We've got a rental firm that wants a press-feeding robot it can hire out to stamping shops. It stands on the floor between presses and has an arm that lifts, swings, reaches in and turns the part, so it can pass light blanks down the line. Their units move every few months and get set up by people who've never seen them, so they'll be driven into their end stops and misted with oil. A crash at the end of the swing mustn't mean a rebuild: a fitter has to put it right on site, cheaply. Mid-priced, about 300 a year.

It carries 5 kg, gripper included, on an ISO 9409-1-50-4-M6 face. It reaches at least 1.2 m from the swing axis, with 500 mm of straight in-and-out travel, swings 140° each way and turns the part half a turn each way. The tool's face has to work from 850 to 1,100 mm above the floor. Speeds are 500 mm/s lift, 225°/s swing, 2 m/s reach and 360°/s wrist, repeating within ±0.2 mm. Dies don't open far, so the outer 500 mm of the arm can't stand more than 90 mm above the tool's face. Behind, nothing that swings may pass 500 mm from the axis. It gets 1 m by 0.6 m of floor, weighs under 220 kg and hangs from one hook.

Sites give single-phase 220 V, of which we may draw 2.8 kW, and 6 bar air. IP20 will do, inside a fence. Grippers are suction cups, and the blank must stay held if power or air fails. Any emergency stop has to stop the robot, the press and both neighbours. We're an ordinary machine builder: machining, sheet metal, welding and assembly here, with suppliers nearby for castings, mouldings, extrusions, gears, coatings and drive parts.

**Design reasoning**

## What the press line asks

The payload weighs 49 N at rest. If the lift speeds up at 5 m/s², it pulls with 5 × 14.8 = 74 N, so I use 75 N. At full reach, with the arm's own weight, that tilts the swing axis with about 250 N m (an estimate). Three room limits shape the machine more than the loads do: 90 mm of height between the dies, 500 mm behind the axis, and a tool that must get down to 850 mm.

## Lifting the whole column

A lift at the wrist would move the least mass, but a 250 mm stroke cannot fit into 90 mm of height. So the lift sits in the cabinet and raises a box column with everything on it, about 70 kg or 690 N.

A 25 mm ball screw with 10 mm lead gives 500 mm/s at 3,000 rpm; a 5 mm lead would give half. A 750 W motor pushes 2.39 × 2π × 0.9 / 0.010 = 1,350 N, against 70 × 14.8 = 1,040 N for speeding up the load. The rotating parts add to that, within the 4,000 N peak. Stacked on the screw, which ends 575 mm up, the motor would reach 575 + 35 + 160 = 770 mm. The saddle comes down to 771, which leaves no room for a hood between them. The motor therefore hangs beside the upright and drives by a 15 mm belt.

Two size 25 rails stand on steel ribs, 68 × 30 mm, tied by sole, head and back plates. The blocks stand 87 mm apart. A tilt of some 400 N m puts 400 / 0.087 / 2 = 2.3 kN on each, against 26.5 kN.

## Reaching without a tail

A ram that slides through a guide over the axis is simple. With 500 mm of travel and a 158 mm guide, though, it stands 500 + 79 = 579 mm out behind. I let a carriage run along a fixed beam instead. The farthest point behind is then the reach motor's end, at √(380² + 209²) = 434 mm.

The price is a wrist that always hangs 967 mm ahead of the carriage's middle. A 100 × 40 × 5 mm 6063 tube has I = 331,000 mm⁴ and sags 50 × 888³ / (3 × 69,000 × 331,000) = 0.5 mm under the payload, slightly more with its windows. The lifted weight puts about 0.8 kN on each size 20 block, of 17.8 kN.

Moving 17 kg at 10 m/s² takes 170 N. A 400 W motor straight on a 24-tooth pulley gives 1.27 / 0.0191 = 66 N; through a 3 to 1 gearbox with 0.9 efficiency it gives 180 N, 540 N at peak, and exactly 2 m/s. A bearing in the drive cover carries the pulley's outer end, so the gearbox shaft does not bear the belt's pull alone.

## A thin arm moves the wrist motor back

A 400 W motor is 115 mm long, so it cannot stand over the wrist. It stands in the arm's rear third and drives a belt inside the tube. A hollow strain wave reducer, 50 to 1, turns the flange at 360°/s. Spinning up a 5 kg plate 400 mm square in 0.1 s takes 0.133 × 63 = 8.4 N m, against 16 rated. From tool face to arm top is 75 mm.

## Swinging with the cables in the middle

Seven lines must follow the swing. An outside loop would catch on guards, so they pass a 30 mm tube through a hollow strain wave reducer, and the motor stands 70 mm off the axis inside the column. A ratio of 80 gives 225°/s; 100 would give 180. Inertia at full reach is about 22 kg m², so the 304 N m peak reaches full speed in 3.93 × 22 / 304 = 0.28 s. The reducer's crossed roller bearing has to take the tilt, 250 × 14.8 / 9.8 = 378 N m while the lift speeds up; its moment rating is still to be had from the supplier.

## When someone drives it into the stop

At full reach and speed the swing holds about 170 J. A rubber buffer on each side takes only a teaching bump, 1.5 J. Beyond that, a finger of S355 bends at about 7 kN, and the drive's dynamic brake takes what is left. The finger is held by one screw and draws out to the rear with the beam on. In the reach, 17 kg at 2 m/s is 34 J, and a double-ended shock absorber takes 45 J at either end. The lift meets two polyurethane buffers below and one above. Its load brings 70 × 0.5² / 2 = 8.8 J, and screw and rotor add more; whether the buffers can take that isn't shown, and their size has to be worked out before release.

## Making 300 a year

This volume favours parts without moulds or patterns. The base and the upright, but for its head plate, are S235, sawn or laser-cut and then drilled or milled. The column's walls, the saddle and the reach carriage's plates are milled from 6061 plate. Of each dowel pair that joins two pieces, one usually stands in a round hole and the other in a slot, so scatter in hole spacing does not jam them.

The beam earns its own extrusion die, since a closed belt way 852 mm long cannot be milled. The arm is rectangular tube. Round parts are turned, mostly from C45. The hood's shell is 1.5 mm DC01, bent, rolled at its front corners and welded to its top; box and bulkhead are laser-cut and folded. Motors, drives, reducers, rails, screw, belts, bearings, chains and switchgear are bought.

## Power, air and stops

A bulkhead separates the lift from the electrics. Nine lines rise in a drag chain. Two end at the swing motor, and seven go on through a loose coil with about 1 m of free length, which twists by some 160° a metre. Five follow the arm in a second chain.

The vacuum ejector sucks while its valve is dead, and a check valve holds the cups if air fails. A two-channel safety relay reads the stops of robot, pendant, fence, press and neighbours, and passes each on.

## Assembly and service

The upright is built first, then the lift, carriage and column, then the bulkhead. The hood goes down over the column. Beam and arm are built on the bench and set on after that; the box on the arm comes last. A side door opens onto the lift belt's tension screws. The two screws that hold the reach belt's block to the carriage are reached through the box, so the belt is changed with the arm on.

Before lifting, the fitter takes two lock screws from their parking holes. An M8 screw goes down through saddle and hub block into a post on the column, and an M6 screw through a tongue of the arm's seat into the beam. The M8 screw must be threaded up to its head: with the usual 28 mm of thread it would jam in the hub block and end 4 mm above the post. Without the post, the M8 screw would stand 51 mm free and bend at 640 × 26.6 / 51 = 334 N, which is a push of 334 × 0.085 / 0.84 = 34 N on the arm's end. With 8 mm free, it takes six times that. The swing drive at its peak could still bend it, so both screws must be parked again before power comes on.

## Check against the brief

- **Payload and tool face:** 5 kg on the ISO face; met by calculation for a load centred under the wrist. Blanks held off centre are to be tested.
- **Reach:** 1,366 mm, with 589 mm of working travel; met.
- **Swing and wrist:** ±158° and ±360°; met.
- **Working heights:** 840 to 1,130 mm at the tool's face; met.
- **Speeds:** all four met at 3,000 rpm. At full reach the controller slows the swing toward its ends.
- **Arm height and tail:** 75 and 434 mm; met.
- **Floor:** 820 × 534 mm, with switches and air regulator; met.
- **Mass:** 190 kg by estimate; to be weighed.
- **One hook:** an M12 eye rated for 340 kg, with the column down and the beam swung to +90°; balance to be tested. Swing and reach have no brakes, and a loose strap is easily forgotten, which lets the load tip. So each axis has a lock screw that stays on the machine, and a sign beside the eye shows both in. A lock screw left in its parking hole still lets the load tip. That hazard stays open: a device that frees the eye only with both screws in has to be worked out.
- **Repeatability:** to be tested. The short spacing of the lift blocks multiplies their give 17 times at the tool.
- **Supply:** with all motors at their rating, 2.3 / 0.85 plus controls is about 2.8 kW on 220 V, with nothing to spare; to be tested, as are the short peaks while speeding up. Lift and swing alone can peak at 4,000 × 0.5 + 304 × 3.93 = 3,200 W, so the controller caps all motors together at 2 kW, which slows combined moves. 2 / 0.85 plus controls is about 2.5 kW, and the rest is for the extra heat in the windings at peak torque.
- **Air:** filter and regulator for 6 bar; met.
- **IP20, blank holding and stop circuit:** provided for; to be tested.
- **Oil mist:** missed. Fan grille and louvres let it in to the drives; they need filters, and the cooling must be worked out again with these.
- **Set-up by newcomers:** the sockets are keyed; to be tried with such people.
- **Crash:** the finger must bend by about a radian to take its share; to be tested.
- **Volume and price:** the processes suit 300 a year; not costed.

Three more weak spots stay open. The lift's brake holds through the belt, so the column must rest on its buffers before anyone works on that belt. If it snaps, 70 kg fall, so the ball screw needs its own brake that sets when the belt fails. This need is missed. Holding alone takes 690 × 0.010 / 2π = 1.1 N m; the size that catches the fall, the room for the brake and what tells it that the belt has gone have to be worked out before release. The model doesn't have this brake. The reach blocks need grease every 100 km, perhaps 80 running hours, which is too often for a rented machine. They need an automatic lubricator, which isn't in the model yet, or the rental firm must tell us that it can keep to this. The shock absorber is too small for a drive that still pushes at its peak: 540 N over 30 mm adds 16 J, which makes 50 against its 45. The controller therefore holds the drive's push to 220 N, which with some 2 J in the motor's rotor makes 34 + 7 + 2 = 43 J and still covers the 170 N for speeding up; so close to 45, it has to be tried at both ends with full load and speed. Braking keeps its 540 N, since 220 N would take 36 / 220 = 0.16 m to stop the arm, and the front limit sensor stands 60 mm before the stop. Even 540 N takes 36 / 540 = 0.067 m, so from full speed the absorber still catches the last 4 J.

design.py (build123d, millimetres) builds the pieces and their assembly, and ends with product, the parts list, where each made piece names the folder of its shop programs. Its other words: bodies: what moves as one, the first standing still; joins: how the copies of a body hold; joints: a tree, each at 0 in the pose drawn; stops: copies that meet at the end of a range; couples: gears, screws, belts and cables; cables: drawn only; order: each copy with the way it comes from, and how far; show: about six seconds of the product at work; stands: false if it is held, hung or bolted down; mounted: what a wall, door or bench holds; in_place: wound, tied or threaded where it sits; carries: the load of its use; yearly: how many are made in a year; spec: the ratings, loads, sizes and flows of such a product; drives: what moves each axis; tools: tool points with their payload; unit: two parts of one bought reducer or screw. Part 1 of 6:

FILE: design.py
"""Four-axis swing-arm press robot: lift, swing, reach and wrist. The swing axis is z, and the arm points along -x."""
import functools
import math

from build123d import *


UP, DOWN, FRONT, REAR, NEAR, FAR = (0, 0, 1), (0, 0, -1), (-1, 0, 0), (1, 0, 0), (0, -1, 0), (0, 1, 0)
SIDES = (-1, 1)

# ---------------------------------------------------------------- Screws and their holes
PITCH = {3: 0.5, 4: 0.7, 5: 0.8, 6: 1, 8: 1.25, 10: 1.5}
CORE = {3: 2.5, 4: 3.3, 5: 4.2, 6: 5, 8: 6.8, 10: 8.5}  # tap drill
CLEAR = {3: 3.4, 4: 4.5, 5: 5.5, 6: 6.6, 8: 9, 10: 11}
RECESS = {3: 6, 4: 8, 5: 9.5, 6: 11, 8: 14.5}  # counterbore across
SINK = {3: 3.4, 4: 4.4, 5: 5.4, 6: 6.5, 8: 8.5}  # counterbore deep
DEEP_SINK = {"case": 16, "hub": 9, "drive": 56, "idler": 8, "buffer": 14}  # deeper counterbores, for stock screw lengths
CAP_HEAD = {3: (5.5, 2.5), 4: (7, 3), 5: (8.5, 4), 6: (10, 5), 8: (13, 6), 10: (16, 8)}  # ISO 4762: head, key
BUTTON_HEAD = {3: (5.7, 2), 4: (7.6, 2.5), 5: (9.5, 3)}  # ISO 7380
CONE = 2.24  # ISO 10642 head, in diameters
LEAD = 0.5  # lead-in chamfer
DOWEL, DOWEL_L = 6, 16  # ISO 2338
PIN, PIN_L = 4, 12  # ISO 2338
WASHER = (6.4, 12, 1.6)  # ISO 7089 M6
TIGHT = 0.02  # holes that keep a dowel are so much smaller
SLOT_ROOM, SLOT_PLAY = 2, 0.02  # the second dowel of a pair stands in a slot that is so much longer and wider
LUG_T, LUG_L, LUG_WIRE = 0.8, 15, 2.3
CLINCH = {3: (4.2, 6.3, 1.5), 4: (5.4, 7.9, 2)}  # self-clinching nut: hole, body across, body high
CLINCH_HOLE, STANDOFF_HOLE, STANDOFF_H = CLINCH[4][0], 4.2, 8

# ---------------------------------------------------------------- Ranges
LIFT_RANGE = (-110, 200)  # from buffer to buffer; the working stroke lies between the limit sensors
SWING_RANGE = (-160, 160)
REACH_RANGE = (-15, 639)  # from one end of the shock absorber to the other; at the front, its stroke ends on the rail's stop
WRIST_RANGE = (-360, 360)

# ---------------------------------------------------------------- Foot and cabinet
FOOT_X, FOOT_L, FOOT_W, FOOT_T, FOOT_R = 96, 370, 526, 12, 12
ANCHOR = 14  # for M12 floor anchors
ANCHORS = [(FOOT_X + i * dx, j * 238) for dx in (100, 160) for i in SIDES for j in SIDES]
CAB_FRONT, CAB_REAR, CAB_W, CAB_Z, CAB_TOP = -226, 553, 430, 17, 597
CAB_R, CAB_REAR_R = 80, 4
SKIN, TOP_T = 1.5, 2
SHELL_H = CAB_TOP - TOP_T - CAB_Z
RETURN = 35  # rear flanges of the hood
LOUVRE_L, LOUVRE_W, LOUVRE_H = 88, 14, 6
LOUVRES = [(357 + 100 * column, 411 + 25.5 * row) for column in range(2) for row in range(5)]  # x, z
WINDOW_X, WINDOW_Z, WINDOW_L, WINDOW_H = 412, 98, 236, 130
SOCKETS = [(WINDOW_X + dx, WINDOW_Z + dz) for dz in (-25, 26) for dx in (-68, 0, 68)]  # press, pendant, mains, two line links, fence
SOCKET_D, FENCE_D, AIR_D, TOOL_D, BUTTON_D = 20, 16, 14, 10, 22  # threaded barrels
HOLE_PLAY = 0.3
SERVICE_X, SERVICE_Z = 243, 527
HOOD_SCREW_X, HOOD_SCREW_Z = 251, (38, 217, 307, 397)
HOOD_HOLE = 5  # leaves the hood room to stand on its foot and sill
TOP_SCREWS = [(188, side * 111) for side in SIDES]
COVER_W = 414  # rear cover
COVER_SCREWS = [(side * 195, z) for side in SIDES for z in (65, 226, 387, 548)]  # y, z
FAN_AT, FAN, FAN_T, FAN_PITCH = (85, 490), 120, 25, 105
ISOLATOR_AT, STOP_AT = (100, 300), (-100, 510)
REGULATOR_AT, AIR_INLET_AT = (330, 130), (205, 75)  # x, z; outside on the far side
REGULATOR_BODY, REGULATOR_PORT, REGULATOR_EAR = 40, (32, 22, -8), (30, 12)
REGULATOR_SCREWS = [(REGULATOR_AT[0] + side * REGULATOR_EAR[0], REGULATOR_AT[1] + REGULATOR_EAR[1]) for side in SIDES]
DOOR_AT, DOOR_OPENING, DOOR_LAP = (52, 356), (320, 452), (20, 10)  # x, z; the lift's service door on the far side, which opens to above the belt
DOOR_SCREWS = [(DOOR_AT[0] + side * (DOOR_OPENING[0] + DOOR_LAP[0]) / 2, DOOR_AT[1] + dz) for side in SIDES for dz in (-210, -70, 70, 210)]
COVER_STUD, HOOD_STUD, DOOR_STUD, BASE_EARTH = (0, 150), (192, 150), (100, 345), (320, 95)  # earth points
ANGLE_T, ANGLE_LEG, HOOD_FOOT_W, SILL_W = 2, 28, 200, (400, 340)  # the angles that the hood stands on
SILL_SCREWS = [(CAB_REAR - SKIN - 18, y) for y in (-140, 0, 140)]
OPENING_GAP, WIPER_W, WIPER_T, WIPER_R, WIPER_BITE = 2.5, 22, 1, 6, 0.25  # only the wiper's outer 10 are glued, so that its lip folds
BASE_T, BASE_GAP = 10, 1
BASE_Z = FOOT_T + BASE_T
BASE_SCREWS = [(-60, side * 170) for side in SIDES]

# ---------------------------------------------------------------- Electrical bay
BULK_X, BULK_T, BULK_FLANGE, BULK_FLANGE_TOP = 260, 2, 24, 490
BAY_X = BULK_X + BULK_T
BULK_H = CAB_TOP - TOP_T - BASE_Z
BULK_FOOT, BULK_ROOF, BULK_ROOF_W = 28, 86, 250
BULK_SCREWS = [(245, side * y) for side in SIDES for y in (145, 190)]
PORT_Z, PORT_L, PORT_H, MOTOR_PORT_Y = 345, 90, 24, 150  # oval cable ports
SERVICE_PORT, GROMMET = (-160, 577), 12
DRIVE_Y, DRIVE_Z = {"wrist": -165, "reach": -100, "swing": -35, "lift": 30}, 470
DRIVE_SIZE = (150, 55, 150)  # deep, wide, high
DRIVE_PLUGS = (98, 130)  # motor and encoder plug, from the bulkhead
RESISTOR_AT, RESISTOR_SIZE = (110, DRIVE_Z), (60, 30, 150)
FILTER_AT, FILTER_SIZE = (160, 105), (50, 60, 100)
FEED_AT, FEED_SIZE = (165, DRIVE_Z), (50, 40, 80)  # distribution block
EARTH_WAYS, EARTH_PITCH = 14, 8
EARTH_AT, EARTH_SIZE = (95, 113), (12, 14, EARTH_WAYS * EARTH_PITCH + 4)
TAB = 7  # from a unit's body to its screw
DIN_Z, PRESS_Z = 250, 105
DIN_RAILS = [((20, DIN_Z), 360, (-130, 10, 150)), ((-95, PRESS_Z), 70, (-17, 17))]  # DIN EN 60715, 35 x 7.5: middle, length and screws
DIN_SCREWS = [(y + dy, z) for (y, z), _, holes in DIN_RAILS for dy in holes]
CONTACTOR_SIZE, PRESS_RELAY_SIZE = (85, 45, 78), (70, 22.5, 72)
DIN_UNITS = {"controller": ((-102, DIN_Z), (80, 110, 100)), "safety": ((-21, DIN_Z), (110, 45, 99)), "k2": ((28, DIN_Z), CONTACTOR_SIZE), "k1": ((76, DIN_Z), CONTACTOR_SIZE),
             "breaker": ((120, DIN_Z), (70, 36, 85)), "control": ((149, DIN_Z), (70, 18, 85)), "supply": ((180, DIN_Z), (113, 40, 125)),
             "press a": ((-107, PRESS_Z), PRESS_RELAY_SIZE), "press b": ((-83, PRESS_Z), PRESS_RELAY_SIZE)}  # place and size
RELAY_AT, RELAY_BOARD = (5, 110), (110, 80)
BOARD_T, BOARD_EDGE = 1.6, 4
PLATE_T, PLATE_L, PLATE_H, PLATE_FOOT = 2, 252, 150, 32  # connection plate
PLATE_SCREWS, PLATE_STUD = [(WINDOW_X + dx, -192) for dx in (-102, -34, 34, 102)], (WINDOW_X, -192)

# ---------------------------------------------------------------- Lift
SOLE_X, SOLE_W, SOLE_T = (62, 230), 236, 15
SOLE_Z = BASE_Z + SOLE_T
SOLE_SCREWS = [(x, side * 104) for x in (108, 162, 216) for side in SIDES]  # behind the carriage's way
RIB_X, RIB_D, RIB_W, RIB_H, RIB_Y, SHOULDER = 135, 68, 30, 498, 70, 2
RIB_END_X, RIB_FOOT_DOWELS = (10, 34, 58), [(22, 8), (46, -8)]  # from the rail seat; at the head, a dowel takes the middle screw's place
RIB_SCREWS = [(RIB_X + dx, side * RIB_Y) for dx in RIB_END_X for side in SIDES]
SOLE_DOWELS = [(RIB_X + dx, side * RIB_Y + dy) for side in SIDES for dx, dy in RIB_FOOT_DOWELS]
BACK_T, BACK_W, BACK_GAP, BACK_SCREW_H = 12, 170, 2, (45, 181, 317, 453)
BACK_X = RIB_X + RIB_D + BACK_T
BACK_SCREWS = [(side * RIB_Y, SOLE_Z + h) for side in SIDES for h in BACK_SCREW_H]  # y, z
HEAD_Z = SOLE_Z + RIB_H
HEAD_X, HEAD_Y, HEAD_T = (97, 232), (-97, 200), 15
HEAD_TOP = HEAD_Z + HEAD_T
FORK_W, FORK_Y = 84, 100  # the motor hangs in the head plate's fork
HEAD_SCREWS = [(RIB_X + dx, side * RIB_Y) for dx in RIB_END_X[::2] for side in SIDES]
HEAD_DOWELS = [(RIB_X + RIB_END_X[1], side * RIB_Y) for side in SIDES]
RAIL_PITCH = 60
RAIL_25 = dict(w=23, h=22, waist=16.6, hole=7, head=11, sink=9, top=40, gap=5.5, wide=48, body=48, length=84, steel=58, along=35, across=35, deep=8, port=35.5)  # port: the grease way in the top of one end cap
RAIL_20 = dict(w=20, h=17.5, waist=14.6, hole=6, head=9.5, sink=8.5, top=30, gap=4.6, wide=63, body=42, length=77.5, steel=50.5, along=40, across=53, deep=10, port=32)
LIFT_RAIL_L = 490
LIFT_RAIL_GAP = 2  # over the rails' cut ends, so that the head plate seats on the ribs alone
LIFT_RAIL_Z = HEAD_Z - LIFT_RAIL_GAP - LIFT_RAIL_L
LIFT_RAIL_HOLES = [35 + RAIL_PITCH * k for k in range(8)]
LIFT_BLOCK_Z = (200, 287)
SCREW_X, SCREW_D, SCREW_LEAD, JOURNAL, DRIVE_END = 160, 25, 10, 20, 17
JOURNAL_SEAT = JOURNAL + 0.01  # k5
FIXED_BEARING, FLOAT_BEARING = (20, 47, 14), (20, 42, 12)  # 7204 B-2RS and 6004: bore, outside, width
CUP_D, CUP_FLANGE, CUP_FLANGE_T, CUP_SPIGOT, CUP_LIP, CUP_BORE, CUP_PCD = 56, 80, 12, 3, 6, 41, 68
CUP_NIP = 0.3  # the cup stands so far off the head plate, so that its screws clamp the outer rings even at their narrowest
CUP_H = 2 * FIXED_BEARING[2] + CUP_LIP - CUP_NIP
CUP_Z = HEAD_Z + CUP_SPIGOT - CUP_NIP - CUP_H
SHOULDER_Z = CUP_Z + CUP_LIP
LOCK_THREAD, DRIVE_END_L = 11, 26
KEY, KEY_L, KEY_SEAT = 5, 22, 3  # DIN 6885 A
NUT_Z, NUT_D, NUT_L, NUT_FLANGE, NUT_FLANGE_T, NUT_FLATS, NUT_PCD = 227, 40, 85, 62, 12, 48, 51
NUT_TURN, NUT_PLAY = 22.5, 0.4  # its grease port looks at the carriage; it finds its place in the bracket while the stroke is run, and is tightened then
NUT_ANGLES = [NUT_TURN + a for a in (0, 45, 135, 180, 225, 315)]
NUT_PORT_Z, NIPPLE_REACH, NIPPLE_WAY, NIPPLE_THREAD = NUT_Z - NUT_FLANGE_T / 2, 56, 12, 5.5
BLOCK_PORTS = [(side * RIB_Y, z - end * RAIL_25["port"]) for side in SIDES for z, end in zip(LIFT_BLOCK_Z, SIDES)]  # y, z
BUFFER_D, BUFFER_H, BUFFER_STUD = 20, 15, 10
UPPER_BUFFER, LOWER_BUFFERS = (108, 0), [(85, side * 60) for side in SIDES]
CARRIAGE_T, CARRIAGE_W, CARRIAGE_TOP = 20, 230, 371
CARRIAGE_GAP = 1  # over the plate's laser-cut edge, so that the shelf seats on the cheeks alone
CARRIAGE_X = RIB_X - RAIL_25["top"]  # the face on the blocks
CARRIAGE_Z = SOLE_Z + BUFFER_H - LIFT_RANGE[0]
BRACKET_W, BRACKET_T, BRACKET_FOOT, BRACKET_TAIL = 60, 35, 23, NUT_FLANGE / 2
BRACKET_H = HEAD_Z - BUFFER_H - LIFT_RANGE[1] - NUT_Z
BRACKET_SCREWS = [(side * 17, NUT_Z + dz) for side in SIDES for dz in (18, 75)]  # y, z
CHEEK_T, CHEEK_L, CHEEK_NOSE, CHEEK_HEEL = 15, 195, 35, 35
CHEEK_Y = (CARRIAGE_W - CHEEK_T) / 2
CHEEK_SCREW_Z, CHEEK_DOWEL_Z = (178, 248, 318), (213, 283)
CHEEK_TOP_X, CHEEK_DOWEL_X = (-100, -20, 55), (-60, 20)
LIFT_MOTOR_Y, LIFT_PLATE_T, LIFT_PLATE_Y = 150, 10, (102, HEAD_Y[1])
LIFT_TRAVEL = (7, 3)  # of the motor: inward, where the belt goes on slack over a flange, and outward
LIFT_SLOT, LIFT_SLOT_SHIFT = CLEAR[6] + sum(LIFT_TRAVEL), (LIFT_TRAVEL[0] - LIFT_TRAVEL[1]) / 2
HEAD_STEP = 6  # the motor's plate lies so much under the head plate's top, which leaves the belt its width between pulleys and hood
LIFT_MOTOR_Z = HEAD_TOP - HEAD_STEP
LIFT_PLATE_SCREWS = [(x, y) for x in (107.5, 222) for y in (116, 162)]  # from below, beside the motor
JACK_PINS = [(SCREW_X + side * 48, 177) for side in SIDES]  # two jack screws, which face the service door, bear on them and tension the belt
LIFT_PULLEY_Z = LIFT_MOTOR_Z + 5  # 2 clear of the motor's spigot
# The robot is lifted by one eye over its centre of mass, with the column down and the beam swung to +90 degrees. The eye's block stands on the head plate
EYE_AT, EYE_Z, EYE_HOLE, EYE_BLOCK = (114, 0), CAB_TOP - TOP_T - 1, 34, (30, 80)
EYE_SCREWS = [(EYE_AT[0], EYE_AT[1] + side * 28) for side in SIDES]
EYE_M, EYE_PITCH, EYE_L, EYE_COLLAR, EYE_RING, EYE_H = 12, 1.75, 20.5, (30, 10), (30, 54), 53  # DIN 580 M12; collar: across and high; ring: inside and outside
EYE_CORE, EYE_TAP = 10.2, 24
SIGN_AT, SIGN = (180, 0), (80, 60, 1)  # beside the eye
SENSOR_L, SENSOR_GAP, LIFT_BRAKING = 40, 1, 8
# The lower sensor sees the ball nut's flange, the upper one the bracket's tail, each the braking way before the buffer.
LIFT_SENSORS = [(SCREW_X + BRACKET_TAIL + SENSOR_GAP, NUT_Z + dz) for dz in (LIFT_RANGE[0] + LIFT_BRAKING - NUT_FLANGE_T, LIFT_RANGE[1] - LIFT_BRAKING + BRACKET_T)]  # x, z
LIFT_CHAIN_Y, LIFT_CHAIN_W, LIFT_CHAIN_H, LIFT_CHAIN_Z = -161, 78, 25, 163  # z: the middle of its bend
LIFT_CHAIN_R = (BULK_X - CARRIAGE_X - LIFT_CHAIN_H) / 2
LIFT_CHAIN_RUNS = (142, 128)  # fixed and moving run
CHAIN_WALL, CHAIN_SIDE, CHAIN_PITCH, CHAIN_END, CHAIN_SCREW, CHAIN_BRACKET = 3, 5, 25, 15, 12, 4.5
LANE, SQUEEZE, GRIP = 7.5, 0.4, 0.8  # from cable to cable; a rubber cable clamp's oversize, and how much its bores are smaller than the cables
MOTOR_CABLE, ENCODER_CABLE, SIGNAL_CABLE, HOSE, MAINS_CABLE, LEAD_WIRE = 7, 6, 6, 6, 8, 4
LANES = {"swing encoder": ENCODER_CABLE, "swing motor": MOTOR_CABLE, "wrist encoder": ENCODER_CABLE, "wrist motor": MOTOR_CABLE, "reach encoder": ENCODER_CABLE, "reach motor": MOTOR_CABLE,
         "signal": SIGNAL_CABLE, "earth": LEAD_WIRE, "air": HOSE}  # the lines in the lift chain, side by side
LANE_AT = {name: LANE * (k - (len(LANES) - 1) / 2) for k, name in enumerate(LANES)}
CABLE_Z, CABLE_X, CABLE_SLOT, SHELF_SLOT = 305, 2, (84, 24), (100, 24)  # the way through cheek and shelf

# ---------------------------------------------------------------- Column
COL_X, COL_L, COL_W, COL_TOP, CAP_T = -27, 204, 176, 806, 16
SHELF_T, SHELF_W = 15, 240
COL_Z = CARRIAGE_TOP + SHELF_T
CAP_Z = COL_TOP - CAP_T
COL_H = CAP_Z - COL_Z
SIDE_T, FACE_T = 15, 8
SIDE_L, SIDE_Y = COL_L - 2 * FACE_T, (COL_W - SIDE_T) / 2
SIDE_END_X = (-76, 0, 76)
SIDE_SCREWS = [(COL_X + dx, side * SIDE_Y) for dx in SIDE_END_X for side in SIDES]
SIDE_PIN_X, FACE_SCREW_H = (-38, 38), (24, 104, 184)
SHELF_EARTHS = [(-25, -60), (CABLE_X + LANE_AT["earth"], 66)]  # under the shelf: the wire that comes, and the one that goes on through the clamp
SIDE_PINS = [(COL_X + dx, side * SIDE_Y) for side in SIDES for dx in SIDE_PIN_X]
HATCH_W, HATCH_H, HATCH_LEDGE, HATCH_T, HATCH_GAP = 104, 214, 10, 3, 0.25  # the swing motor passes the opening
HATCH_Z = 555 - COL_Z  # the middle of the side cover
HATCH_SCREWS = [(side * 46, dz) for side in SIDES for dz in (-50, 10)] + [(0, -101)]
PATCH_W, PATCH_H, PATCH_R, PATCH_SCREW = 70, 44, 4, 28  # front cover

# ---------------------------------------------------------------- Swing
SWING_UNIT = dict(flange=138, thick=18, neck=104, top=35, pcd=124, m=5, body=110, depth=15.5, out=97, out_z=39, out_pcd=72, shaft=44, bore=36, end=54, end_z=28.5, end_pcd=45, end_m=4)
SWING_RATIO = 80
# At the reach limit and full speed the swing has 170 J. The controller slows it toward its ends, so that the drive's dynamic brake alone (120 N m) stops it short of the stop.
# The stop is a finger on the hub block that runs in the stop ring's groove. Its rubber buffers take 1.5 J, a bump at teaching speed. In a crash it bends at 7 to 10.5 kN
# and takes 140 J, while its seat sees 155 MPa. One screw holds it, and it is drawn out to the rear through a gap in the ring's rim, with the beam on.
RING_Z, RING_H, RING_EDGE = COL_TOP + SWING_UNIT["thick"], SWING_UNIT["top"] - SWING_UNIT["thick"], 1.5
RING_GROOVE, RING_GROOVE_H, RING_GROOVE_R = 134, 7, 4.5
FINGER_X, FINGER_T, FINGER_PLAY, FINGER_SCREW, FINGER_SEAT = (55, 66), 12, 0.4, (83, 0), (51, 4.5)  # its seat: where it ends, and its corners
FINGER_Z = RING_Z + RING_H - RING_GROOVE_H + 0.5
PAD_W, PAD_H, PAD_T = 7, 20, 6  # NBR, 90 Shore A
STOP_W, TOOTH_ANGLE = FINGER_T + 2 * PAD_T, 180 - SWING_RANGE[1]  # over both buffers; each flank of the ring's tooth lies flat on one of them
RING_GAP = STOP_W + 2
SWING_ZERO = (55, -55)  # a 6 mm pin through saddle and hub block into the column's cap sets the swing's zero
# For lifting, an M8 screw, threaded up to its head, goes through saddle and hub block into a post on the column's cap. Otherwise it is parked in the hub block's rear.
SWING_LOCK, SWING_LOCK_L, SWING_LOCK_PARK = (62, 58), 55, -24
LOCK_POST = (24, 43, 23)  # across, high, and how deep its screw is sunk; it ends 2 under the head of the stop finger's screw
LOCK_POST_AT = (-SWING_LOCK[1], SWING_LOCK[0])  # under the lock's hole when the beam stands at +90 degrees
SWING_TEETH, SWING_BELT_W, SWING_CENTRES = 40, 12, 70
SWING_PULLEY_H, SWING_PULLEY_RIM = SWING_BELT_W + 2, (66, 5)
SWING_PULLEY_Z = COL_TOP - SWING_UNIT["end_z"] - SWING_PULLEY_H
SWING_BELT_Z = SWING_PULLEY_Z + SWING_PULLEY_H / 2
CASE_X, CASE_W, CASE_H, CASE_FLOOR, CASE_R, CASE_POCKET, CASE_BORE = (-116, 56), 136, 45, 11, 10, 75, 40
CASE_Z = CAP_Z - CASE_H
CASE_SCREWS, CASE_HOLE = [(x, side * 57) for x in (-102, 44) for side in SIDES], 7.5  # M6, with 0.75 mm of travel each way
TUBE_D, TUBE_BORE, TUBE_MOUTH, TUBE_COLLAR, TUBE_COLLAR_H, PRESS = 34, 30, 38, 48, 5, 0.06
HUB_D, HUB_T, HUB_SKIRT, HUB_BORE, HUB_PCD = 104, 12, 3, 44, 88
HUB_Z = COL_TOP + SWING_UNIT["out_z"]
TUBE_L = HUB_Z + TUBE_COLLAR_H - CASE_Z
BLOCK_X, BLOCK_H, SADDLE_W, CORNER = (-66, 90), 24, 132, 6
BLOCK_Z = HUB_Z + HUB_T
BLOCK_SLOT = 29  # cable way
HUB_WAYS = {"wrist motor": (-9, 5, 10), "wrist encoder": (-9, -5, 19), "air": (0, 9.5, 10), "signal": (0, -9.5, 19), "reach motor": (9, 5, 10), "reach encoder": (9, -5, 19),
            "earth": (5.5, 11.5, 3.5)}  # x and y in the tube, and height in the block's slot
BLOCK_SCREWS = [(x, side * 56) for x in (-54, 78) for side in SIDES]
BLOCK_DOWELS = [(-54, -32), (78, 32)]
SADDLE_X, SADDLE_T, SADDLE_NOSE = (-175, 170), 12, 30
SADDLE_Z = BLOCK_Z + BLOCK_H
EAR_L, EAR_Y = 55, 148  # ears for the chain tray

# ---------------------------------------------------------------- Beam and reach drive; heights count from the rails' middle
BEAM_Z = 928
BEAM_X, BEAM_W, BEAM_H = (-532, 320), 64, 62
BEAM_BAND, BEAM_RECESS, RAIL_SEAT = 40, 1, 30  # the side's sunk band, and the milled rail seat in it
BEAM_FOOT = (17.5, 29)
BEAM_BOTTOM = SADDLE_Z + SADDLE_T - BEAM_Z
BELT_WAY, CHANNEL_Z, HOLLOW_Z = 34, 11.5, (-25, 5)
BEAM_SCREWS = [(x, side * 23.5) for x in (-145, -85, 55, 110, 155) for side in SIDES]
BEAM_DOWELS = [(-115, -23.5), (130, 23.5)]
RAIL_X = (-592, 314)
RAIL_HOLES = [-517 + RAIL_PITCH * k for k in range(14)]
HOUSING_L = 65
END_SCREWS = [(side * 22.5, z) for side in SIDES for z in (-16, 16)]  # y, z
BELT_WINDOW = (31, 48, 6.5)  # wide, high, corner
BELT_PITCH, BELT_BACK, BELT_LAND, BELT_TOOTH = 5, 1.2, 0.57, 1.9  # HTD 5M
GROOVE_DEPTH, GROOVE_ROOT, GROOVE_TIP, GROOVE_FLANK = 2.2, 1.6, 0.5, 7  # HTD 5M pulleys: depth, root and tip radius, and flank angle
REACH_TEETH, REACH_BELT_W, REACH_RATIO = 24, 20, 3
REACH_R = REACH_TEETH * BELT_PITCH / (2 * math.pi)
PULLEY_X, IDLER_X = BEAM_X[1] + HOUSING_L / 2, -565
DRIVE_BORE, GEARBOX_L = 47, 62
LID_T, DRIVE_LID, DRIVE_LID_SCREWS = 3, (54, 56), (44, 48)
# The belt's pull, 1000 to 1500 N, is shared by the gearbox and a bearing in the drive cover, on a stub that is screwed to the shaft's end.
STUB_BEARING, STUB_PILOT, STUB_COLLAR, GEARBOX_SHAFT_L = (15, 32, 9), 5, (19, 3), 40  # 6002
STUB_L = STUB_PILOT + STUB_COLLAR[1] + STUB_BEARING[2]
LID_PILOT, LID_BOSS, LID_PLAY = (DRIVE_BORE, 4), (42, 16), 0.08  # across and deep, and the play of the pilot
IDLER_LID_T, IDLER_LID_SCREWS = 2, (50, 52)
IDLER_BEARING = (12, 28, 8)  # 6001, 5.1 kN: at 1250 N of pull the pair lasts 29,000 h
IDLER_SIDE = RAIL_SEAT - 0.1  # the housing draws out forward between the rails, and the axle then comes out sideways
IDLER_BORE, IDLER_FLANGE, IDLER_W, IDLER_RIM, AXLE_L, AXLE_TRAVEL = 25, 41, 27, 2.5, 58, 4
SPACER = (12.1, 15.5)  # bore and outside of the idler's spacers
RAIL_STOP = (26, 28, 36)  # it straddles the rail's end
RAIL_STOP_SCREWS = [((RAIL_STOP[0] / 2, -5, side * RAIL_STOP[2] / 2), (0, 0, side)) for side in SIDES]  # set screws on the rail's flanks
SLIDE_X, SLIDE_L, SLIDE_BLOCKS = 180, 158, (-40, 40)
PLATE_Y, SIDE_PLATE_T, SIDE_PLATE_Z = RAIL_SEAT + RAIL_20["top"], 12, (-33.5, 35)
# The blocks are greased from the top, at their inner ends, through the side plates. The nipples are sunk in the plates' lower edges, since these pass close over the saddle
GREASE_X = [x - end * RAIL_20["port"] for x, end in zip(SLIDE_BLOCKS, SIDES)]
GREASE_WAY, GREASE_PORT, FLUSH_NIPPLE, NIPPLE_RECESS = 4.5, 3.4, (6, 5.5, 8, 2), (8.5, 2.5)  # DIN 3405, to drive in: shank and head, each across and long
SEAT_T = 12
SEAT_Z = BEAM_Z + SIDE_PLATE_Z[1]
SEAT_SCREW_X = (-71, -40, 0, 40, 71)
# For lifting, an M6 screw goes through the arm seat's tongue into the beam. Otherwise it is parked in the seat's rear.
REACH_LOCK, REACH_LOCK_L, REACH_LOCK_PARK, LOCK_TONGUE = (90, -24.5), 25, -50, 20
# Arm and payload bring 34 J at full speed; a double-ended shock absorber on the far side plate takes 45 J at either end.
ABSORBER_M, ABSORBER_L, ABSORBER_BODY, ABSORBER_ROD, ABSORBER_CAP, ABSORBER_NUT = 20, 214, 124, 6, (14, 15), (26, 8)
ABSORBER_AT = (16, 5)  # off the side plate and above the rail
HOLDER_L, HOLDER_H, HOLDER_T, HOLDER_BOSS = 52, 66, 10, 28
STOPPER_T, STOPPER_H, STOPPER_FOOT, STOPPER_TONGUE, STOPPER_SCREW = 18, 66, 30, (63, 28, 4), (7.5, 24.5)  # buffer brackets; the tongue: reach, width and tip
STOPPER_TAPER = STOPPER_FOOT + 5  # from here the tongue tapers
STOPPER_X = (SLIDE_X - ABSORBER_L / 2 - REACH_RANGE[1], SLIDE_X + ABSORBER_L / 2 - REACH_RANGE[0])  # their faces
STOPPER_SCREWS = [[(x + end * STOPPER_SCREW[0], side * STOPPER_SCREW[1]) for side in SIDES] for x, end in zip(STOPPER_X, SIDES)]  # x, z; in the idler housing and in the beam
CLAMP_L, CLAMP_W, CLAMP_T, CLAMP_LEDGE = 70, 32.5, 6, (9.5, 6)
CLAMP_SCREWS = [(x, side * 13) for x in (-30, -10, 10, 30) for side in SIDES]
CLAMP_GROOVES, CLAMP_GROOVE_L, GROOVE_W = [(k + 0.5) * BELT_PITCH for k in range(-7, 7)], 24, 3.1
BELT_BLOCK_SCREWS = [(-20, 0), (10, 0)]  # reached through box and arm, so the belt is changed with the arm on
CLAMP_Z, BELT_GROOVE = round(BEAM_Z + REACH_R - BELT_LAND, 1), (REACH_BELT_W + 1, 1.8)  # the groove: wide, deep
SENSOR_AT, SENSOR_WAY = (35, 24.5), 20  # on the arm seat, and the way for its nut's socket
REACH_LIMITS = (REACH_RANGE[0] + 5, REACH_RANGE[1] - 60)  # toward the die, the drive has its whole braking way
DOGS = [(SLIDE_X + SENSOR_AT[0] - end, SENSOR_AT[1]) for end in REACH_LIMITS]  # screw heads that the sensor sees
TRAY_X, TRAY_W, TRAY_H, TRAY_T, TRAY_SLOT = (-530, 290), 58, 17, 2.5, (170, 36)
CHAIN_Y, CHAIN_W, CHAIN_H, CHAIN_X, CHAIN_ENDS, CHAIN_LANE = 119, 46, 20, -208, (-120, 135), 7
TRAY_SCREWS = [(x, CHAIN_Y) for x in (128, 158)]
SADDLE_EARTH, TRAY_EARTH = ((x, CHAIN_Y + 2 * CHAIN_LANE) for x in (128, 143))  # the wire that comes, under the saddle's ear, and the one that goes on, in the tray

# ---------------------------------------------------------------- Arm and wrist
ARM_X, ARM_W, ARM_H, ARM_WALL = (-840, 260), 100, 40, 5
ARM_Z = SEAT_Z + SEAT_T
ARM_TOP = ARM_Z + ARM_H
ARM_CAP_T, ARM_CAP_PLAY = 14, 0.4
ARM_SCREWS = [(dx, side * 36) for dx in (-30, 5, 55) for side in SIDES]  # from the carriage's middle
ARM_DOWELS = [(side * 60, 0) for side in SIDES]
ARM_PORT = (108, 24, 60, 40)  # cable window under the box: x, y, long, wide
BOX_PORT = (56, 36, 4)  # the same in the box's floor, which a grommet lines: long, wide, corner
WRIST_X, MOTOR_X = -787, -62
WRIST_UNIT = dict(flange=84, thick=7, neck=64, top=17, pcd=74, m=3, body=64, depth=28, out=58, out_z=20, out_pcd=40, shaft=24, bore=19, end=32, end_z=35.5, end_pcd=25.5, end_m=3)
WRIST_RATIO, PULLEY_TEETH, WRIST_BELT_W, LIFT_BELT_W = 50, 30, 9, 15
WRIST_SEAT_D, WRIST_SEAT_T, WRIST_RING_D, WRIST_RING_T = 86, 7, (82, 84), 6
WRIST_Z = ARM_Z - WRIST_SEAT_T
WRIST_PULLEY_H, WRIST_PULLEY_WEB, WRIST_PULLEY_BORE, WRIST_PULLEY_RIM = 11.5, 5, 10, (52, 1)
WRIST_PULLEY_TOP = WRIST_Z + WRIST_UNIT["end_z"] + WRIST_PULLEY_WEB
WRIST_BELT_Z = WRIST_PULLEY_TOP - 1 - WRIST_BELT_W / 2
FLANGE_D, FLANGE_T, FLANGE_PCD, FLANGE_BORE = 63, 8, 50, 31.5  # ISO 9409-1-50-4-M6
SKIRT_D, SKIRT_BORE, SKIRT_H, FLANGE_PILOT = 70, 65, 6, 2.5
FLANGE_Z = WRIST_Z - WRIST_UNIT["out_z"] - FLANGE_T
FLANGE_ANGLES = [a for a in range(0, 360, 30) if a % 90]
ZERO_R, ZERO_ANGLE = 35.5, 75  # a 4 mm pin through a notch in the flange into the wrist ring sets the wrist's zero
MOTOR_PLATE_X, MOTOR_PLATE_W, MOTOR_PLATE_T, TENSION = (-135, -12), 84, 8, 6
MOTOR_PLATE_SCREWS = [(x, side * 30) for x in (-122, -22) for side in SIDES]
MOTOR_PORT, MOTOR_NOTCH = (MOTOR_X, 34, 44, 20), 9  # cable way beside the motor, open to the pulley's window so that the plugs pass
OUTLET_X, OUTLET_Z, OUTLET_WINDOW, OUTLET_PLATE = -690, 18, (76, 22), (110, 34, 3)  # the lines are plugged to this plate before it goes on the far side
OUTLETS, OUTLET_SCREW_X = {"vacuum": (15, AIR_D), "tool": (-15, TOOL_D)}, (-47, 47)  # from its middle, and thread
BOX_X, BOX_L, BOX_W, BOX_H, BOX_TAB = 162, 196, 104, 74, 18
BOX_SCREWS = {j: [(i * 88, z) for i in SIDES for z in heights] for j, heights in zip(SIDES, ((11, 63), (55,)))}  # near and far side; the rear ones stand clear of the bend
BOX_FLOOR_SCREWS = [(x, side * 40) for x in (165, 200) for side in SIDES]
BOX_PORT_AT, BOX_SLOT_Y, BOX_SLOT_H = (-31, 24), -3, 17  # spare ports for tool lines: a hole at y, z, and a slot from the top
BOX_LEDGE, BOX_NOTCH = (100, 200), (146, 198, 22)
BOX_LANES = {name: 161 + 8 * k for k, name in enumerate(("wrist motor", "wrist encoder", "air", "signal", "earth"))}
BOX_EARTH = (190, -22)
EJECTOR_AT, EJECTOR_SIZE = (114, -24), (64, 28, 48)
ARM_BOARD_AT, ARM_BOARD = (224, -12), (56, 48)

# ---------------------------------------------------------------- Servo motors, with the usual 60 and 80 flanges
SERVO_60 = dict(frame=60, flange=6, body=54, corner=7, length=115, spigot=50, pcd=70, m=5, shaft=14, shaft_l=30, key=5, plugs=((-8, 40), (8, 85)), exit=1)
SERVO_80 = dict(frame=80, flange=10, body=76, corner=10, length=125, spigot=70, pcd=90, m=6, shaft=19, shaft_l=35, key=6, plugs=((-8, 65), (8, 112)), exit=-1)
SERVO_80_BRAKE = dict(SERVO_80, length=160, plugs=((-8, 65), (8, 147), (-22, 115)))  # plugs: motor, encoder, brake
SPIGOT_H, PLUG_OUT, PLUG_L = 3, 11, 20
PULLEY_HUB, PULLEY_RIM = 8, 1.5


# ================================================================ Features that many pieces share
LOW, HIGH = (Align.CENTER, Align.CENTER, Align.MIN), (Align.CENTER, Align.CENTER, Align.MAX)


def at_x(x, points):
    return [(x, y, z) for y, z in points]


def at_y(y, points):
    return [(x, y, z) for x, z in points]


def at_z(z, points):
    return [(x, y, z) for x, y in points]


def shifted(points, du, dv=0):
    return [(u + du, v + dv) for u, v in points]


def ring(pcd, count, start=0, centre=(0, 0)):
    """Points on a bolt circle; count may be a list of angles."""
    angles = [start + 360 * k / count for k in range(count)] if isinstance(count, int) else count
    return [(centre[0] + pcd / 2 * math.cos(math.radians(a)), centre[1] + pcd / 2 * math.sin(math.radians(a))) for a in angles]


def corners(du, dv, centre=(0, 0)):
    return [(centre[0] + i * du / 2, centre[1] + j * dv / 2) for i in SIDES for j in SIDES]


def spots(points, way, sink=0, on=Location()):
    """Places whose z points along way, sunk below the points."""
    return [on * Plane(origin=Vector(p) - Vector(way) * sink, z_dir=way).location for p in points]


def slab(xs, ys, zs, mode=Mode.ADD):
    with Locations((sum(xs) / 2, sum(ys) / 2, sum(zs) / 2)):
        Box(abs(xs[1] - xs[0]), abs(ys[1] - ys[0]), abs(zs[1] - zs[0]), mode=mode)


def both(size):
    return -size / 2, size / 2


def turned(*profile):
    """A body of revolution about z, from (diameter, z) corners."""
    with BuildSketch(Plane.XZ) as section:
        Polygon(*[(d / 2, z) for d, z in profile], align=None)
    revolve(section.sketch, Axis.Z)


def drilled(points, way, d, depth):
    with Locations(*spots(points, way)):
        Cylinder(d / 2, depth, align=HIGH, mode=Mode.SUBTRACT)


def tapped(points, way, m, depth):
    """A blind thread, drilled three pitches deeper."""
    drilled(points, way, m, depth)
    drilled(points, way, CORE[m], depth + 3 * PITCH[m])


def parked(point, way, m, length):
    """A place for a lock screw that is not in use: clear at first, and tapped for the last two diameters."""
    tapped([point], way, m, length + 2)
    drilled([point], way, CLEAR[m], length - 2 * m)


def counterbored(points, way, m, length, sink=None):
    drilled(points, way, CLEAR[m], length)
    drilled(points, way, RECESS[m], sink or SINK[m])


def countersunk(points, way, m, length):
    with Locations(*spots(points, way)):
        CounterSinkHole(CLEAR[m] / 2, CONE * m / 2, length, 90)


def bored(points, way, d, depth):
    """A seat with its lead-in."""
    drilled(points, way, d, depth)
    with Locations(*spots(points, way)):
        Cone(d / 2, d / 2 + LEAD, LEAD, align=HIGH, mode=Mode.SUBTRACT)


def window(points, way, along, length, width, radius, depth):
    """A pocket with round corners; a radius of half the width makes it a slot."""
    with BuildSketch(*[Plane(origin=p, x_dir=along, z_dir=way) for p in points]) as shape:
        if 2 * radius >= width:
            SlotOverall(length, width)
        elif radius:
            RectangleRounded(length, width, radius)
        else:
            Rectangle(length, width)
    extrude(shape.sketch, amount=-depth, mode=Mode.SUBTRACT)


def hole_and_slot(points, way, d, depth, slot_depth=None):
    """For each pair of dowels: a hole for the first, which locates, and a slot for the second, which points at the hole and only sets the direction."""
    for hole, slot in zip(points[::2], points[1::2]):
        drilled([hole], way, d, depth)
        window([slot], way, Vector(slot) - Vector(hole), d + SLOT_ROOM, d + SLOT_PLAY, d, slot_depth or depth)


def flange(edge, out, up, width, height, t):
    """A right-angled sheet flange, bent at a radius of t. edge: the middle of the flat's edge on its outer face; height counts from that face."""
    with BuildSketch(Plane(origin=edge, x_dir=out, z_dir=Vector(out).cross(Vector(up)))) as section:
        with BuildLine():
            RadiusArc((0, 0), (2 * t, 2 * t), -2 * t)
            Polyline((2 * t, 2 * t), (2 * t, height), (t, height), (t, 2 * t))
            RadiusArc((t, 2 * t), (0, t), t)
            Line((0, t), (0, 0))
        make_face()
    extrude(section.sketch, amount=width / 2, both=True)


def cabinet_plan(inset):
    with BuildSketch() as plan:
        with Locations(((CAB_FRONT + CAB_REAR) / 2, 0)):
            Rectangle(CAB_REAR - CAB_FRONT - 2 * inset, CAB_W - 2 * inset)
        fillet(plan.vertices().group_by(Axis.X)[0], CAB_R - inset)
        fillet(plan.vertices().group_by(Axis.X)[-1], max(CAB_REAR_R - inset, 2))
    return plan.sketch


def pulley_od(teeth):
    return round(teeth * BELT_PITCH / math.pi - 2 * BELT_LAND, 1)


def pulley_plan(teeth):
    radius = pulley_od(teeth) / 2
    feet = ring(2 * GROOVE_ROOT, [side * (90 + GROOVE_FLANK) for side in SIDES])
    mouths = [ring(2 * GROOVE_DEPTH, 1, side * GROOVE_FLANK, foot)[0] for side, foot in zip(SIDES, feet)]
    with BuildSketch() as groove:
        with BuildLine():
            ThreePointArc(feet[1], (-GROOVE_ROOT, 0), feet[0])
            Polyline(feet[0], *mouths, feet[1])
        make_face()
    with BuildSketch() as plan:
        Circle(radius)
        with PolarLocations(radius - GROOVE_DEPTH + GROOVE_ROOT, teeth):
            add(groove.sketch, mode=Mode.SUBTRACT)
        fillet(plan.vertices().filter_by(lambda corner: math.hypot(corner.X, corner.Y) > radius - 0.01), GROOVE_TIP)
    return plan.sketch


def unit_screws(at, size):
    """y, z of the two screws of a unit on the bulkhead."""
    return [(at[0], at[1] + side * (size[2] / 2 + TAB)) for side in SIDES]


def board_screws(size, centre=(0, 0)):
    return corners(size[0] - 2 * BOARD_EDGE, size[1] - 2 * BOARD_EDGE, centre)


def chain_screws(y, along):
    return [(y + side * CHAIN_SCREW, along) for side in SIDES]


PANEL_UNITS = [((y, DRIVE_Z), DRIVE_SIZE) for y in DRIVE_Y.values()] + [(RESISTOR_AT, RESISTOR_SIZE), (FILTER_AT, FILTER_SIZE), (FEED_AT, FEED_SIZE), (EARTH_AT, EARTH_SIZE)]
UNIT_SCREWS = [p for at, size in PANEL_UNITS for p in unit_screws(at, size)]
LIFT_CHAIN_FIXED, LIFT_CHAIN_MOVING = (chain_screws(LIFT_CHAIN_Y, LIFT_CHAIN_Z + run - CHAIN_END) for run in LIFT_CHAIN_RUNS)
CHAIN_FIXED, CHAIN_MOVING = ([(x, y) for y, x in chain_screws(CHAIN_Y, end - CHAIN_END)] for end in CHAIN_ENDS)
LIFT_BLOCK_SCREWS = [p for side in SIDES for z in LIFT_BLOCK_Z for p in corners(RAIL_25["across"], RAIL_25["along"], (side * RIB_Y, z))]
CHEEK_SCREWS = [(side * CHEEK_Y, z) for side in SIDES for z in CHEEK_SCREW_Z]
SHELF_SCREWS = [(x, side * CHEEK_Y) for x in CHEEK_TOP_X for side in SIDES]
CHEEK_DOWELS = [(side * CHEEK_Y, z) for side in SIDES for z in CHEEK_DOWEL_Z]
SHELF_DOWELS = [(x, -CHEEK_Y) for x in CHEEK_DOWEL_X]  # both in the near cheek
FACE_SCREWS = [(side * SIDE_Y, h) for side in SIDES for h in FACE_SCREW_H]
CAP_PINS = SIDE_PINS[:2]  # both in the near side
ZERO_AT = ring(2 * ZERO_R, 1, ZERO_ANGLE)
HUB_SCREWS, HUB_BOLTS, HUB_DOWELS = ring(SWING_UNIT["out_pcd"], 12, 15), ring(HUB_PCD, 6), ring(HUB_PCD, 2, 30)
SLIDE_SCREWS = [p for x in SLIDE_BLOCKS for p in corners(RAIL_20["along"], RAIL_20["across"], (x, 0))]
NIPPLE_SEATS = [(x, SIDE_PLATE_Z[0], SIDE_PLATE_T / 2) for x in GREASE_X]
HOLDER_SCREWS = [p for p in SLIDE_SCREWS if abs(p[0]) < HOLDER_L / 2]
SEAT_SCREWS = [(x, side * (PLATE_Y + SIDE_PLATE_T / 2)) for x in SEAT_SCREW_X for side in SIDES]
ARM_CAP_X = (ARM_X[0] + ARM_CAP_T / 2, ARM_X[1] - ARM_CAP_T / 2)
EJECTOR_SCREWS = [(EJECTOR_AT[0] + side * (EJECTOR_SIZE[0] / 2 + TAB), EJECTOR_AT[1]) for side in SIDES]


# ================================================================ Base and cabinet
def make_foot_plate():
    with BuildPart() as foot:
        with BuildSketch():
            with Locations((FOOT_X, 0)):
                RectangleRounded(FOOT_L, FOOT_W, FOOT_R)
        extrude(amount=FOOT_T)
        drilled(at_z(FOOT_T, ANCHORS), UP, ANCHOR, FOOT_T)
        drilled(at_z(FOOT_T, SOLE_SCREWS), UP, 10, FOOT_T)  # M10
        drilled(at_z(FOOT_T, BASE_SCREWS), UP, 8, FOOT_T)  # M8
    return foot.part


def make_base_plate():
    with BuildPart() as base:
        extrude(cabinet_plan(SKIN + BASE_GAP), amount=BASE_T)
        drilled(at_z(BASE_T, SOLE_SCREWS), UP, CLEAR[10], BASE_T)
        drilled(at_z(BASE_T, BASE_SCREWS), UP, CLEAR[8], BASE_T)
        drilled(at_z(BASE_T, BULK_SCREWS + PLATE_SCREWS + SILL_SCREWS), UP, 5, BASE_T)  # M5
        drilled(at_z(BASE_T, [BASE_EARTH]), UP, 4, BASE_T)  # M4
        drilled([(SCREW_X, 0, BASE_T)], UP, FLOAT_BEARING[1] - 6, BASE_T)  # room for the ball screw's end
        drilled(at_z(BASE_T, RIB_SCREWS), UP, CAP_HEAD[8][0] + 3, BASE_T)  # room for the heads of the ribs' screws
    return base.part


def louvre(depth):
    """The hood of one louvre, open along its lower edge, standing on z = -depth."""
    l, w, h = LOUVRE_L / 2, LOUVRE_W / 2, LOUVRE_H
    a, b, c, d, e, f = [(x, y, z - depth) for x, y, z in ((-l, -w, 0), (l, -w, 0), (l, w, 0), (-l, w, 0), (h - l, -w, h), (l - h, -w, h))]
    return Solid(Shell([Face(Wire.make_polygon(p)) for p in ((a, d, c, b), (a, b, f, e), (b, c, f), (c, d, e, f), (d, a, e))]))

def make_hood_shell():
    with BuildPart() as shell:
        extrude(cabinet_plan(0), amount=SHELL_H)
        extrude(cabinet_plan(SKIN), amount=SHELL_H, mode=Mode.SUBTRACT)
        slab((CAB_REAR - SKIN, CAB_REAR), both(CAB_W - 2 * RETURN), (0, SHELL_H), Mode.SUBTRACT)
        for side in SIDES:
            way, y = (0, side, 0), side * CAB_W / 2
            drilled([(HOOD_SCREW_X, y, z - CAB_Z) for z in HOOD_SCREW_Z], way, HOOD_HOLE, SKIN)
            with Locations(*[Plane(origin=(x, y, z - CAB_Z), x_dir=(-side, 0, 0), z_dir=way) for x, z in LOUVRES]):
                add(louvre(0))
                add(louvre(SKIN), mode=Mode.SUBTRACT)
        window([(WINDOW_X, -CAB_W / 2, WINDOW_Z - CAB_Z)], NEAR, REAR, WINDOW_L, WINDOW_H, 0, SKIN)
        drilled([(SERVICE_X, -CAB_W / 2, SERVICE_Z - CAB_Z)], NEAR, SOCKET_D + HOLE_PLAY, SKIN)
        window(at_y(CAB_W / 2, shifted([DOOR_AT], 0, -CAB_Z)), FAR, REAR, *DOOR_OPENING, 0, SKIN)
        drilled(at_y(CAB_W / 2, shifted(DOOR_SCREWS + REGULATOR_SCREWS, 0, -CAB_Z)), FAR, CLINCH_HOLE, SKIN)
        drilled(at_y(CAB_W / 2, shifted([AIR_INLET_AT], 0, -CAB_Z)), FAR, AIR_D + HOLE_PLAY, SKIN)
        drilled(at_x(CAB_REAR, shifted(COVER_SCREWS, 0, -CAB_Z)), REAR, CLINCH_HOLE, SKIN)
        drilled(at_x(CAB_REAR, shifted([HOOD_STUD], 0, -CAB_Z)), REAR, 4, SKIN)
    return shell.part


def make_hood_top():
    with BuildPart() as top:
        extrude(cabinet_plan(0), amount=TOP_T)
        window([(COL_X, 0, TOP_T)], UP, REAR, COL_L + 2 * OPENING_GAP, COL_W + 2 * OPENING_GAP, 2, TOP_T)
        drilled(at_z(TOP_T, TOP_SCREWS), UP, HOOD_HOLE, TOP_T)
        drilled(at_z(TOP_T, [EYE_AT]), UP, EYE_HOLE, TOP_T)
    return top.part


def hood_angle(wide, foot, inward):
    """Its back lies on x = 0, and its foot on z = 0."""
    slab((0, inward * ANGLE_T), both(wide), (2 * ANGLE_T, ANGLE_LEG))
    flange((0, 0, 2 * ANGLE_T), DOWN, (inward, 0, 0), foot, ANGLE_LEG, ANGLE_T)


def make_hood_foot():
    """Welded into the hood's nose, it stands on the base plate."""
    with BuildPart() as foot:
        hood_angle(HOOD_FOOT_W, HOOD_FOOT_W, 1)
    return foot.part


def make_hood_sill():
    """It ties the hood's two rear flanges together and to the base plate."""
    with BuildPart() as sill:
        hood_angle(*SILL_W, -1)
        drilled(at_z(ANGLE_T, shifted(SILL_SCREWS, SKIN - CAB_REAR)), UP, CLEAR[6], ANGLE_T)  # M5, with play for the weld
    return sill.part


def make_service_door():
    """The origin lies in the middle of its inner face, which looks toward -y."""
    def face(points):
        return at_y(SKIN, shifted(points, -DOOR_AT[0], -DOOR_AT[1]))

    with BuildPart() as door:
        with BuildSketch(Plane.XZ):
            RectangleRounded(*(size + 2 * lap for size, lap in zip(DOOR_OPENING, DOOR_LAP)), 4)
        extrude(amount=-SKIN)
        drilled(face(DOOR_SCREWS), FAR, HOOD_HOLE, SKIN)
        drilled(face([DOOR_STUD]), FAR, 4, SKIN)
    return door.part


def make_lifting_sign():
    """Laser-marked with a picture of both lock screws in their places."""
    long, wide, t = SIGN
    with BuildPart() as sign:
        with BuildSketch():
            RectangleRounded(long, wide, 4)
        extrude(amount=t)
    return sign.part


def make_wiper():
    with BuildPart() as wiper:
        with BuildSketch():
            RectangleRounded(COL_L + 2 * WIPER_W, COL_W + 2 * WIPER_W, WIPER_R)
            Rectangle(COL_L - 2 * WIPER_BITE, COL_W - 2 * WIPER_BITE, mode=Mode.SUBTRACT)
        extrude(amount=WIPER_T)
    return wiper.part


def make_rear_cover():
    """x runs along the product's y, y upward, z outward."""
    with BuildPart() as cover:
        with BuildSketch():
            with Locations((0, SHELL_H / 2)):
                RectangleRounded(COVER_W, SHELL_H, 4)
        extrude(amount=SKIN)
        fan = (FAN_AT[0], FAN_AT[1] - CAB_Z)
        drilled(at_z(SKIN, shifted(COVER_SCREWS, 0, -CAB_Z) + corners(FAN_PITCH, FAN_PITCH, fan)), UP, CLEAR[4], SKIN)
        drilled(at_z(SKIN, shifted([ISOLATOR_AT, STOP_AT], 0, -CAB_Z)), UP, BUTTON_D + HOLE_PLAY, SKIN)
        drilled(at_z(SKIN, shifted([COVER_STUD], 0, -CAB_Z)), UP, 4, SKIN)
        for dy in range(-45, 46, 9):  # finger-safe grille
            window([(fan[0], fan[1] + dy, SKIN)], UP, REAR, round(2 * math.sqrt(56**2 - dy**2)), 6, 3, SKIN)
    return cover.part


def make_connection_plate():
    """The origin lies on its outer face, under the middle."""
    with BuildPart() as plate:
        slab(both(PLATE_L), (0, PLATE_T), (2 * PLATE_T, PLATE_H))
        flange((0, 0, 2 * PLATE_T), DOWN, FAR, PLATE_L, PLATE_FOOT, PLATE_T)
        holes = at_y(0, shifted(SOCKETS, -WINDOW_X, -BASE_Z))
        drilled(holes[:-1], NEAR, SOCKET_D + HOLE_PLAY, PLATE_T)
        drilled(holes[-1:], NEAR, FENCE_D + HOLE_PLAY, PLATE_T)
        drilled(at_z(PLATE_T, shifted(PLATE_SCREWS, -WINDOW_X, CAB_W / 2 - SKIN)), UP, CLEAR[5], PLATE_T)
        drilled(at_z(PLATE_T, shifted([PLATE_STUD], -WINDOW_X, CAB_W / 2 - SKIN)), UP, 4, PLATE_T)
    return plate.part


def make_bulkhead():
    """The origin lies on the bay's face, at the base plate."""
    t, half = BULK_T, CAB_W / 2 - SKIN
    low, high = 4 * t, BULK_FLANGE_TOP - BASE_Z

    def face(points):
        return at_x(0, shifted(points, 0, -BASE_Z))

    with BuildPart() as wall:
        slab((-t, 0), (2 * t - half, half - 2 * t), (2 * t, BULK_H - 2 * t))
        flange((0, 0, 2 * t), DOWN, FRONT, 2 * half - 8 * t, BULK_FOOT, t)
        flange((0, 0, BULK_H - 2 * t), UP, FRONT, BULK_ROOF_W, BULK_ROOF, t)
        for side in SIDES:
            flange((0, side * (half - 2 * t), (low + high) / 2), (0, side, 0), FRONT, high - low, BULK_FLANGE, t)
            drilled([(HOOD_SCREW_X - BAY_X, side * half, z - BASE_Z) for z in HOOD_SCREW_Z], (0, side, 0), CLINCH_HOLE, t)
        drilled(at_z(BULK_H, shifted(TOP_SCREWS, -BAY_X)), UP, CLINCH_HOLE, t)
        drilled(at_z(t, shifted(BULK_SCREWS, -BAY_X)), UP, CLEAR[5], t)
        drilled(face(UNIT_SCREWS + DIN_SCREWS), REAR, CLINCH_HOLE, t)
        drilled(face(LIFT_CHAIN_FIXED), REAR, CLEAR[4], t)
        drilled(face(board_screws(RELAY_BOARD, RELAY_AT)), REAR, STANDOFF_HOLE, t)
        drilled(face([SERVICE_PORT]), REAR, GROMMET, t)
        window(face([(LIFT_CHAIN_Y, PORT_Z), (MOTOR_PORT_Y, PORT_Z)]), REAR, FAR, PORT_L, PORT_H, PORT_H, t)
    return wall.part


# ================================================================ Lift
def make_sole_plate():
    with BuildPart() as sole:
        slab(SOLE_X, both(SOLE_W), (0, SOLE_T))
        fillet(sole.edges().filter_by(Axis.Z), 8)
        drilled(at_z(SOLE_T, SOLE_SCREWS), UP, CLEAR[10], SOLE_T)
        drilled(at_z(SOLE_T, RIB_SCREWS), UP, CLEAR[8], SOLE_T)
        hole_and_slot(at_z(SOLE_T, SOLE_DOWELS), UP, DOWEL, SOLE_T, DOWEL_L / 2 + 2)
        drilled(at_z(SOLE_T, LOWER_BUFFERS), UP, 6, SOLE_T)  # M6
        bored([(SCREW_X, 0, SOLE_T)], UP, FLOAT_BEARING[1], SOLE_T)
    return sole.part


def make_upright_rib():
    """The rail's seat lies on x = 0."""
    with BuildPart() as rib:
        slab((0, RIB_D), both(RIB_W), (0, RIB_H))
        slab((-SHOULDER, 0), (RAIL_25["w"] / 2, RIB_W / 2), (0, RIB_H))
        tapped([(0, 0, LIFT_RAIL_Z - SOLE_Z + h) for h in LIFT_RAIL_HOLES], FRONT, 6, 14)
        tapped([(RIB_D, 0, h) for h in BACK_SCREW_H], REAR, 8, 16)
        tapped([(x, 0, 0) for x in RIB_END_X], DOWN, 8, 22)
        drilled(at_z(0, RIB_FOOT_DOWELS), DOWN, DOWEL - TIGHT, DOWEL_L / 2 + 2)
        tapped([(x, 0, RIB_H) for x in RIB_END_X[::2]], UP, 8, 16)
        drilled([(RIB_END_X[1], 0, RIB_H)], UP, DOWEL - TIGHT, DOWEL_L / 2 + 2)
    return rib.part


def make_upright_back():
    """It braces the ribs, and stands clear of sole and head plate."""
    with BuildPart() as back:
        slab((0, BACK_T), both(BACK_W), (BACK_GAP, RIB_H - BACK_GAP))
        drilled(at_x(BACK_T, shifted(BACK_SCREWS, 0, -SOLE_Z)), REAR, CLEAR[8], BACK_T)
        drilled([(BACK_T, 0, z - SOLE_Z) for _, z in LIFT_SENSORS], REAR, 8, BACK_T)  # M8 x 1
    return back.part


def make_head_plate():
    with BuildPart() as head:
        slab(HEAD_X, HEAD_Y, (0, HEAD_T))
        fillet(head.edges().filter_by(Axis.Z), 4)
        window([(SCREW_X, HEAD_Y[1], HEAD_T)], UP, FAR, 2 * (HEAD_Y[1] - FORK_Y), FORK_W, 9, HEAD_T)
        slab(HEAD_X, (LIFT_PLATE_Y[0] - LIFT_TRAVEL[0] - 1, HEAD_Y[1]), (HEAD_T - HEAD_STEP, HEAD_T), Mode.SUBTRACT)
        window(at_z(HEAD_T, shifted(LIFT_PLATE_SCREWS, 0, -LIFT_SLOT_SHIFT)), UP, FAR, LIFT_SLOT, CLEAR[6], CLEAR[6], HEAD_T)
        counterbored(at_z(HEAD_T, HEAD_SCREWS), UP, 8, HEAD_T)
        counterbored(at_z(HEAD_T, ring(CUP_PCD, 4, 45, (SCREW_X, 0))), UP, 6, HEAD_T)
        drilled(at_z(HEAD_T, HEAD_DOWELS), UP, DOWEL, HEAD_T)
        drilled(at_z(HEAD_T, JACK_PINS), UP, DOWEL - TIGHT, HEAD_T)
        drilled(at_z(HEAD_T, EYE_SCREWS), UP, 8, HEAD_T)  # M8
        drilled(at_z(HEAD_T, [UPPER_BUFFER]), UP, 6, HEAD_T)  # M6
        drilled([(SCREW_X, 0, HEAD_T)], UP, CUP_BORE, HEAD_T)
        bored([(SCREW_X, 0, 0)], DOWN, CUP_D, CUP_SPIGOT)
    return head.part


def make_lifting_block():
    """It brings the eye's seat up to the hood's top, and the sling's pull into the upright."""
    high = EYE_Z - HEAD_TOP
    with BuildPart() as block:
        Box(*EYE_BLOCK, high, align=LOW)
        counterbored(at_z(high, shifted(EYE_SCREWS, -EYE_AT[0], -EYE_AT[1])), UP, 8, high)
        drilled([(0, 0, high)], UP, EYE_M, EYE_TAP)  # M12
        drilled([(0, 0, high)], UP, EYE_CORE, EYE_TAP + 6)
    return block.part
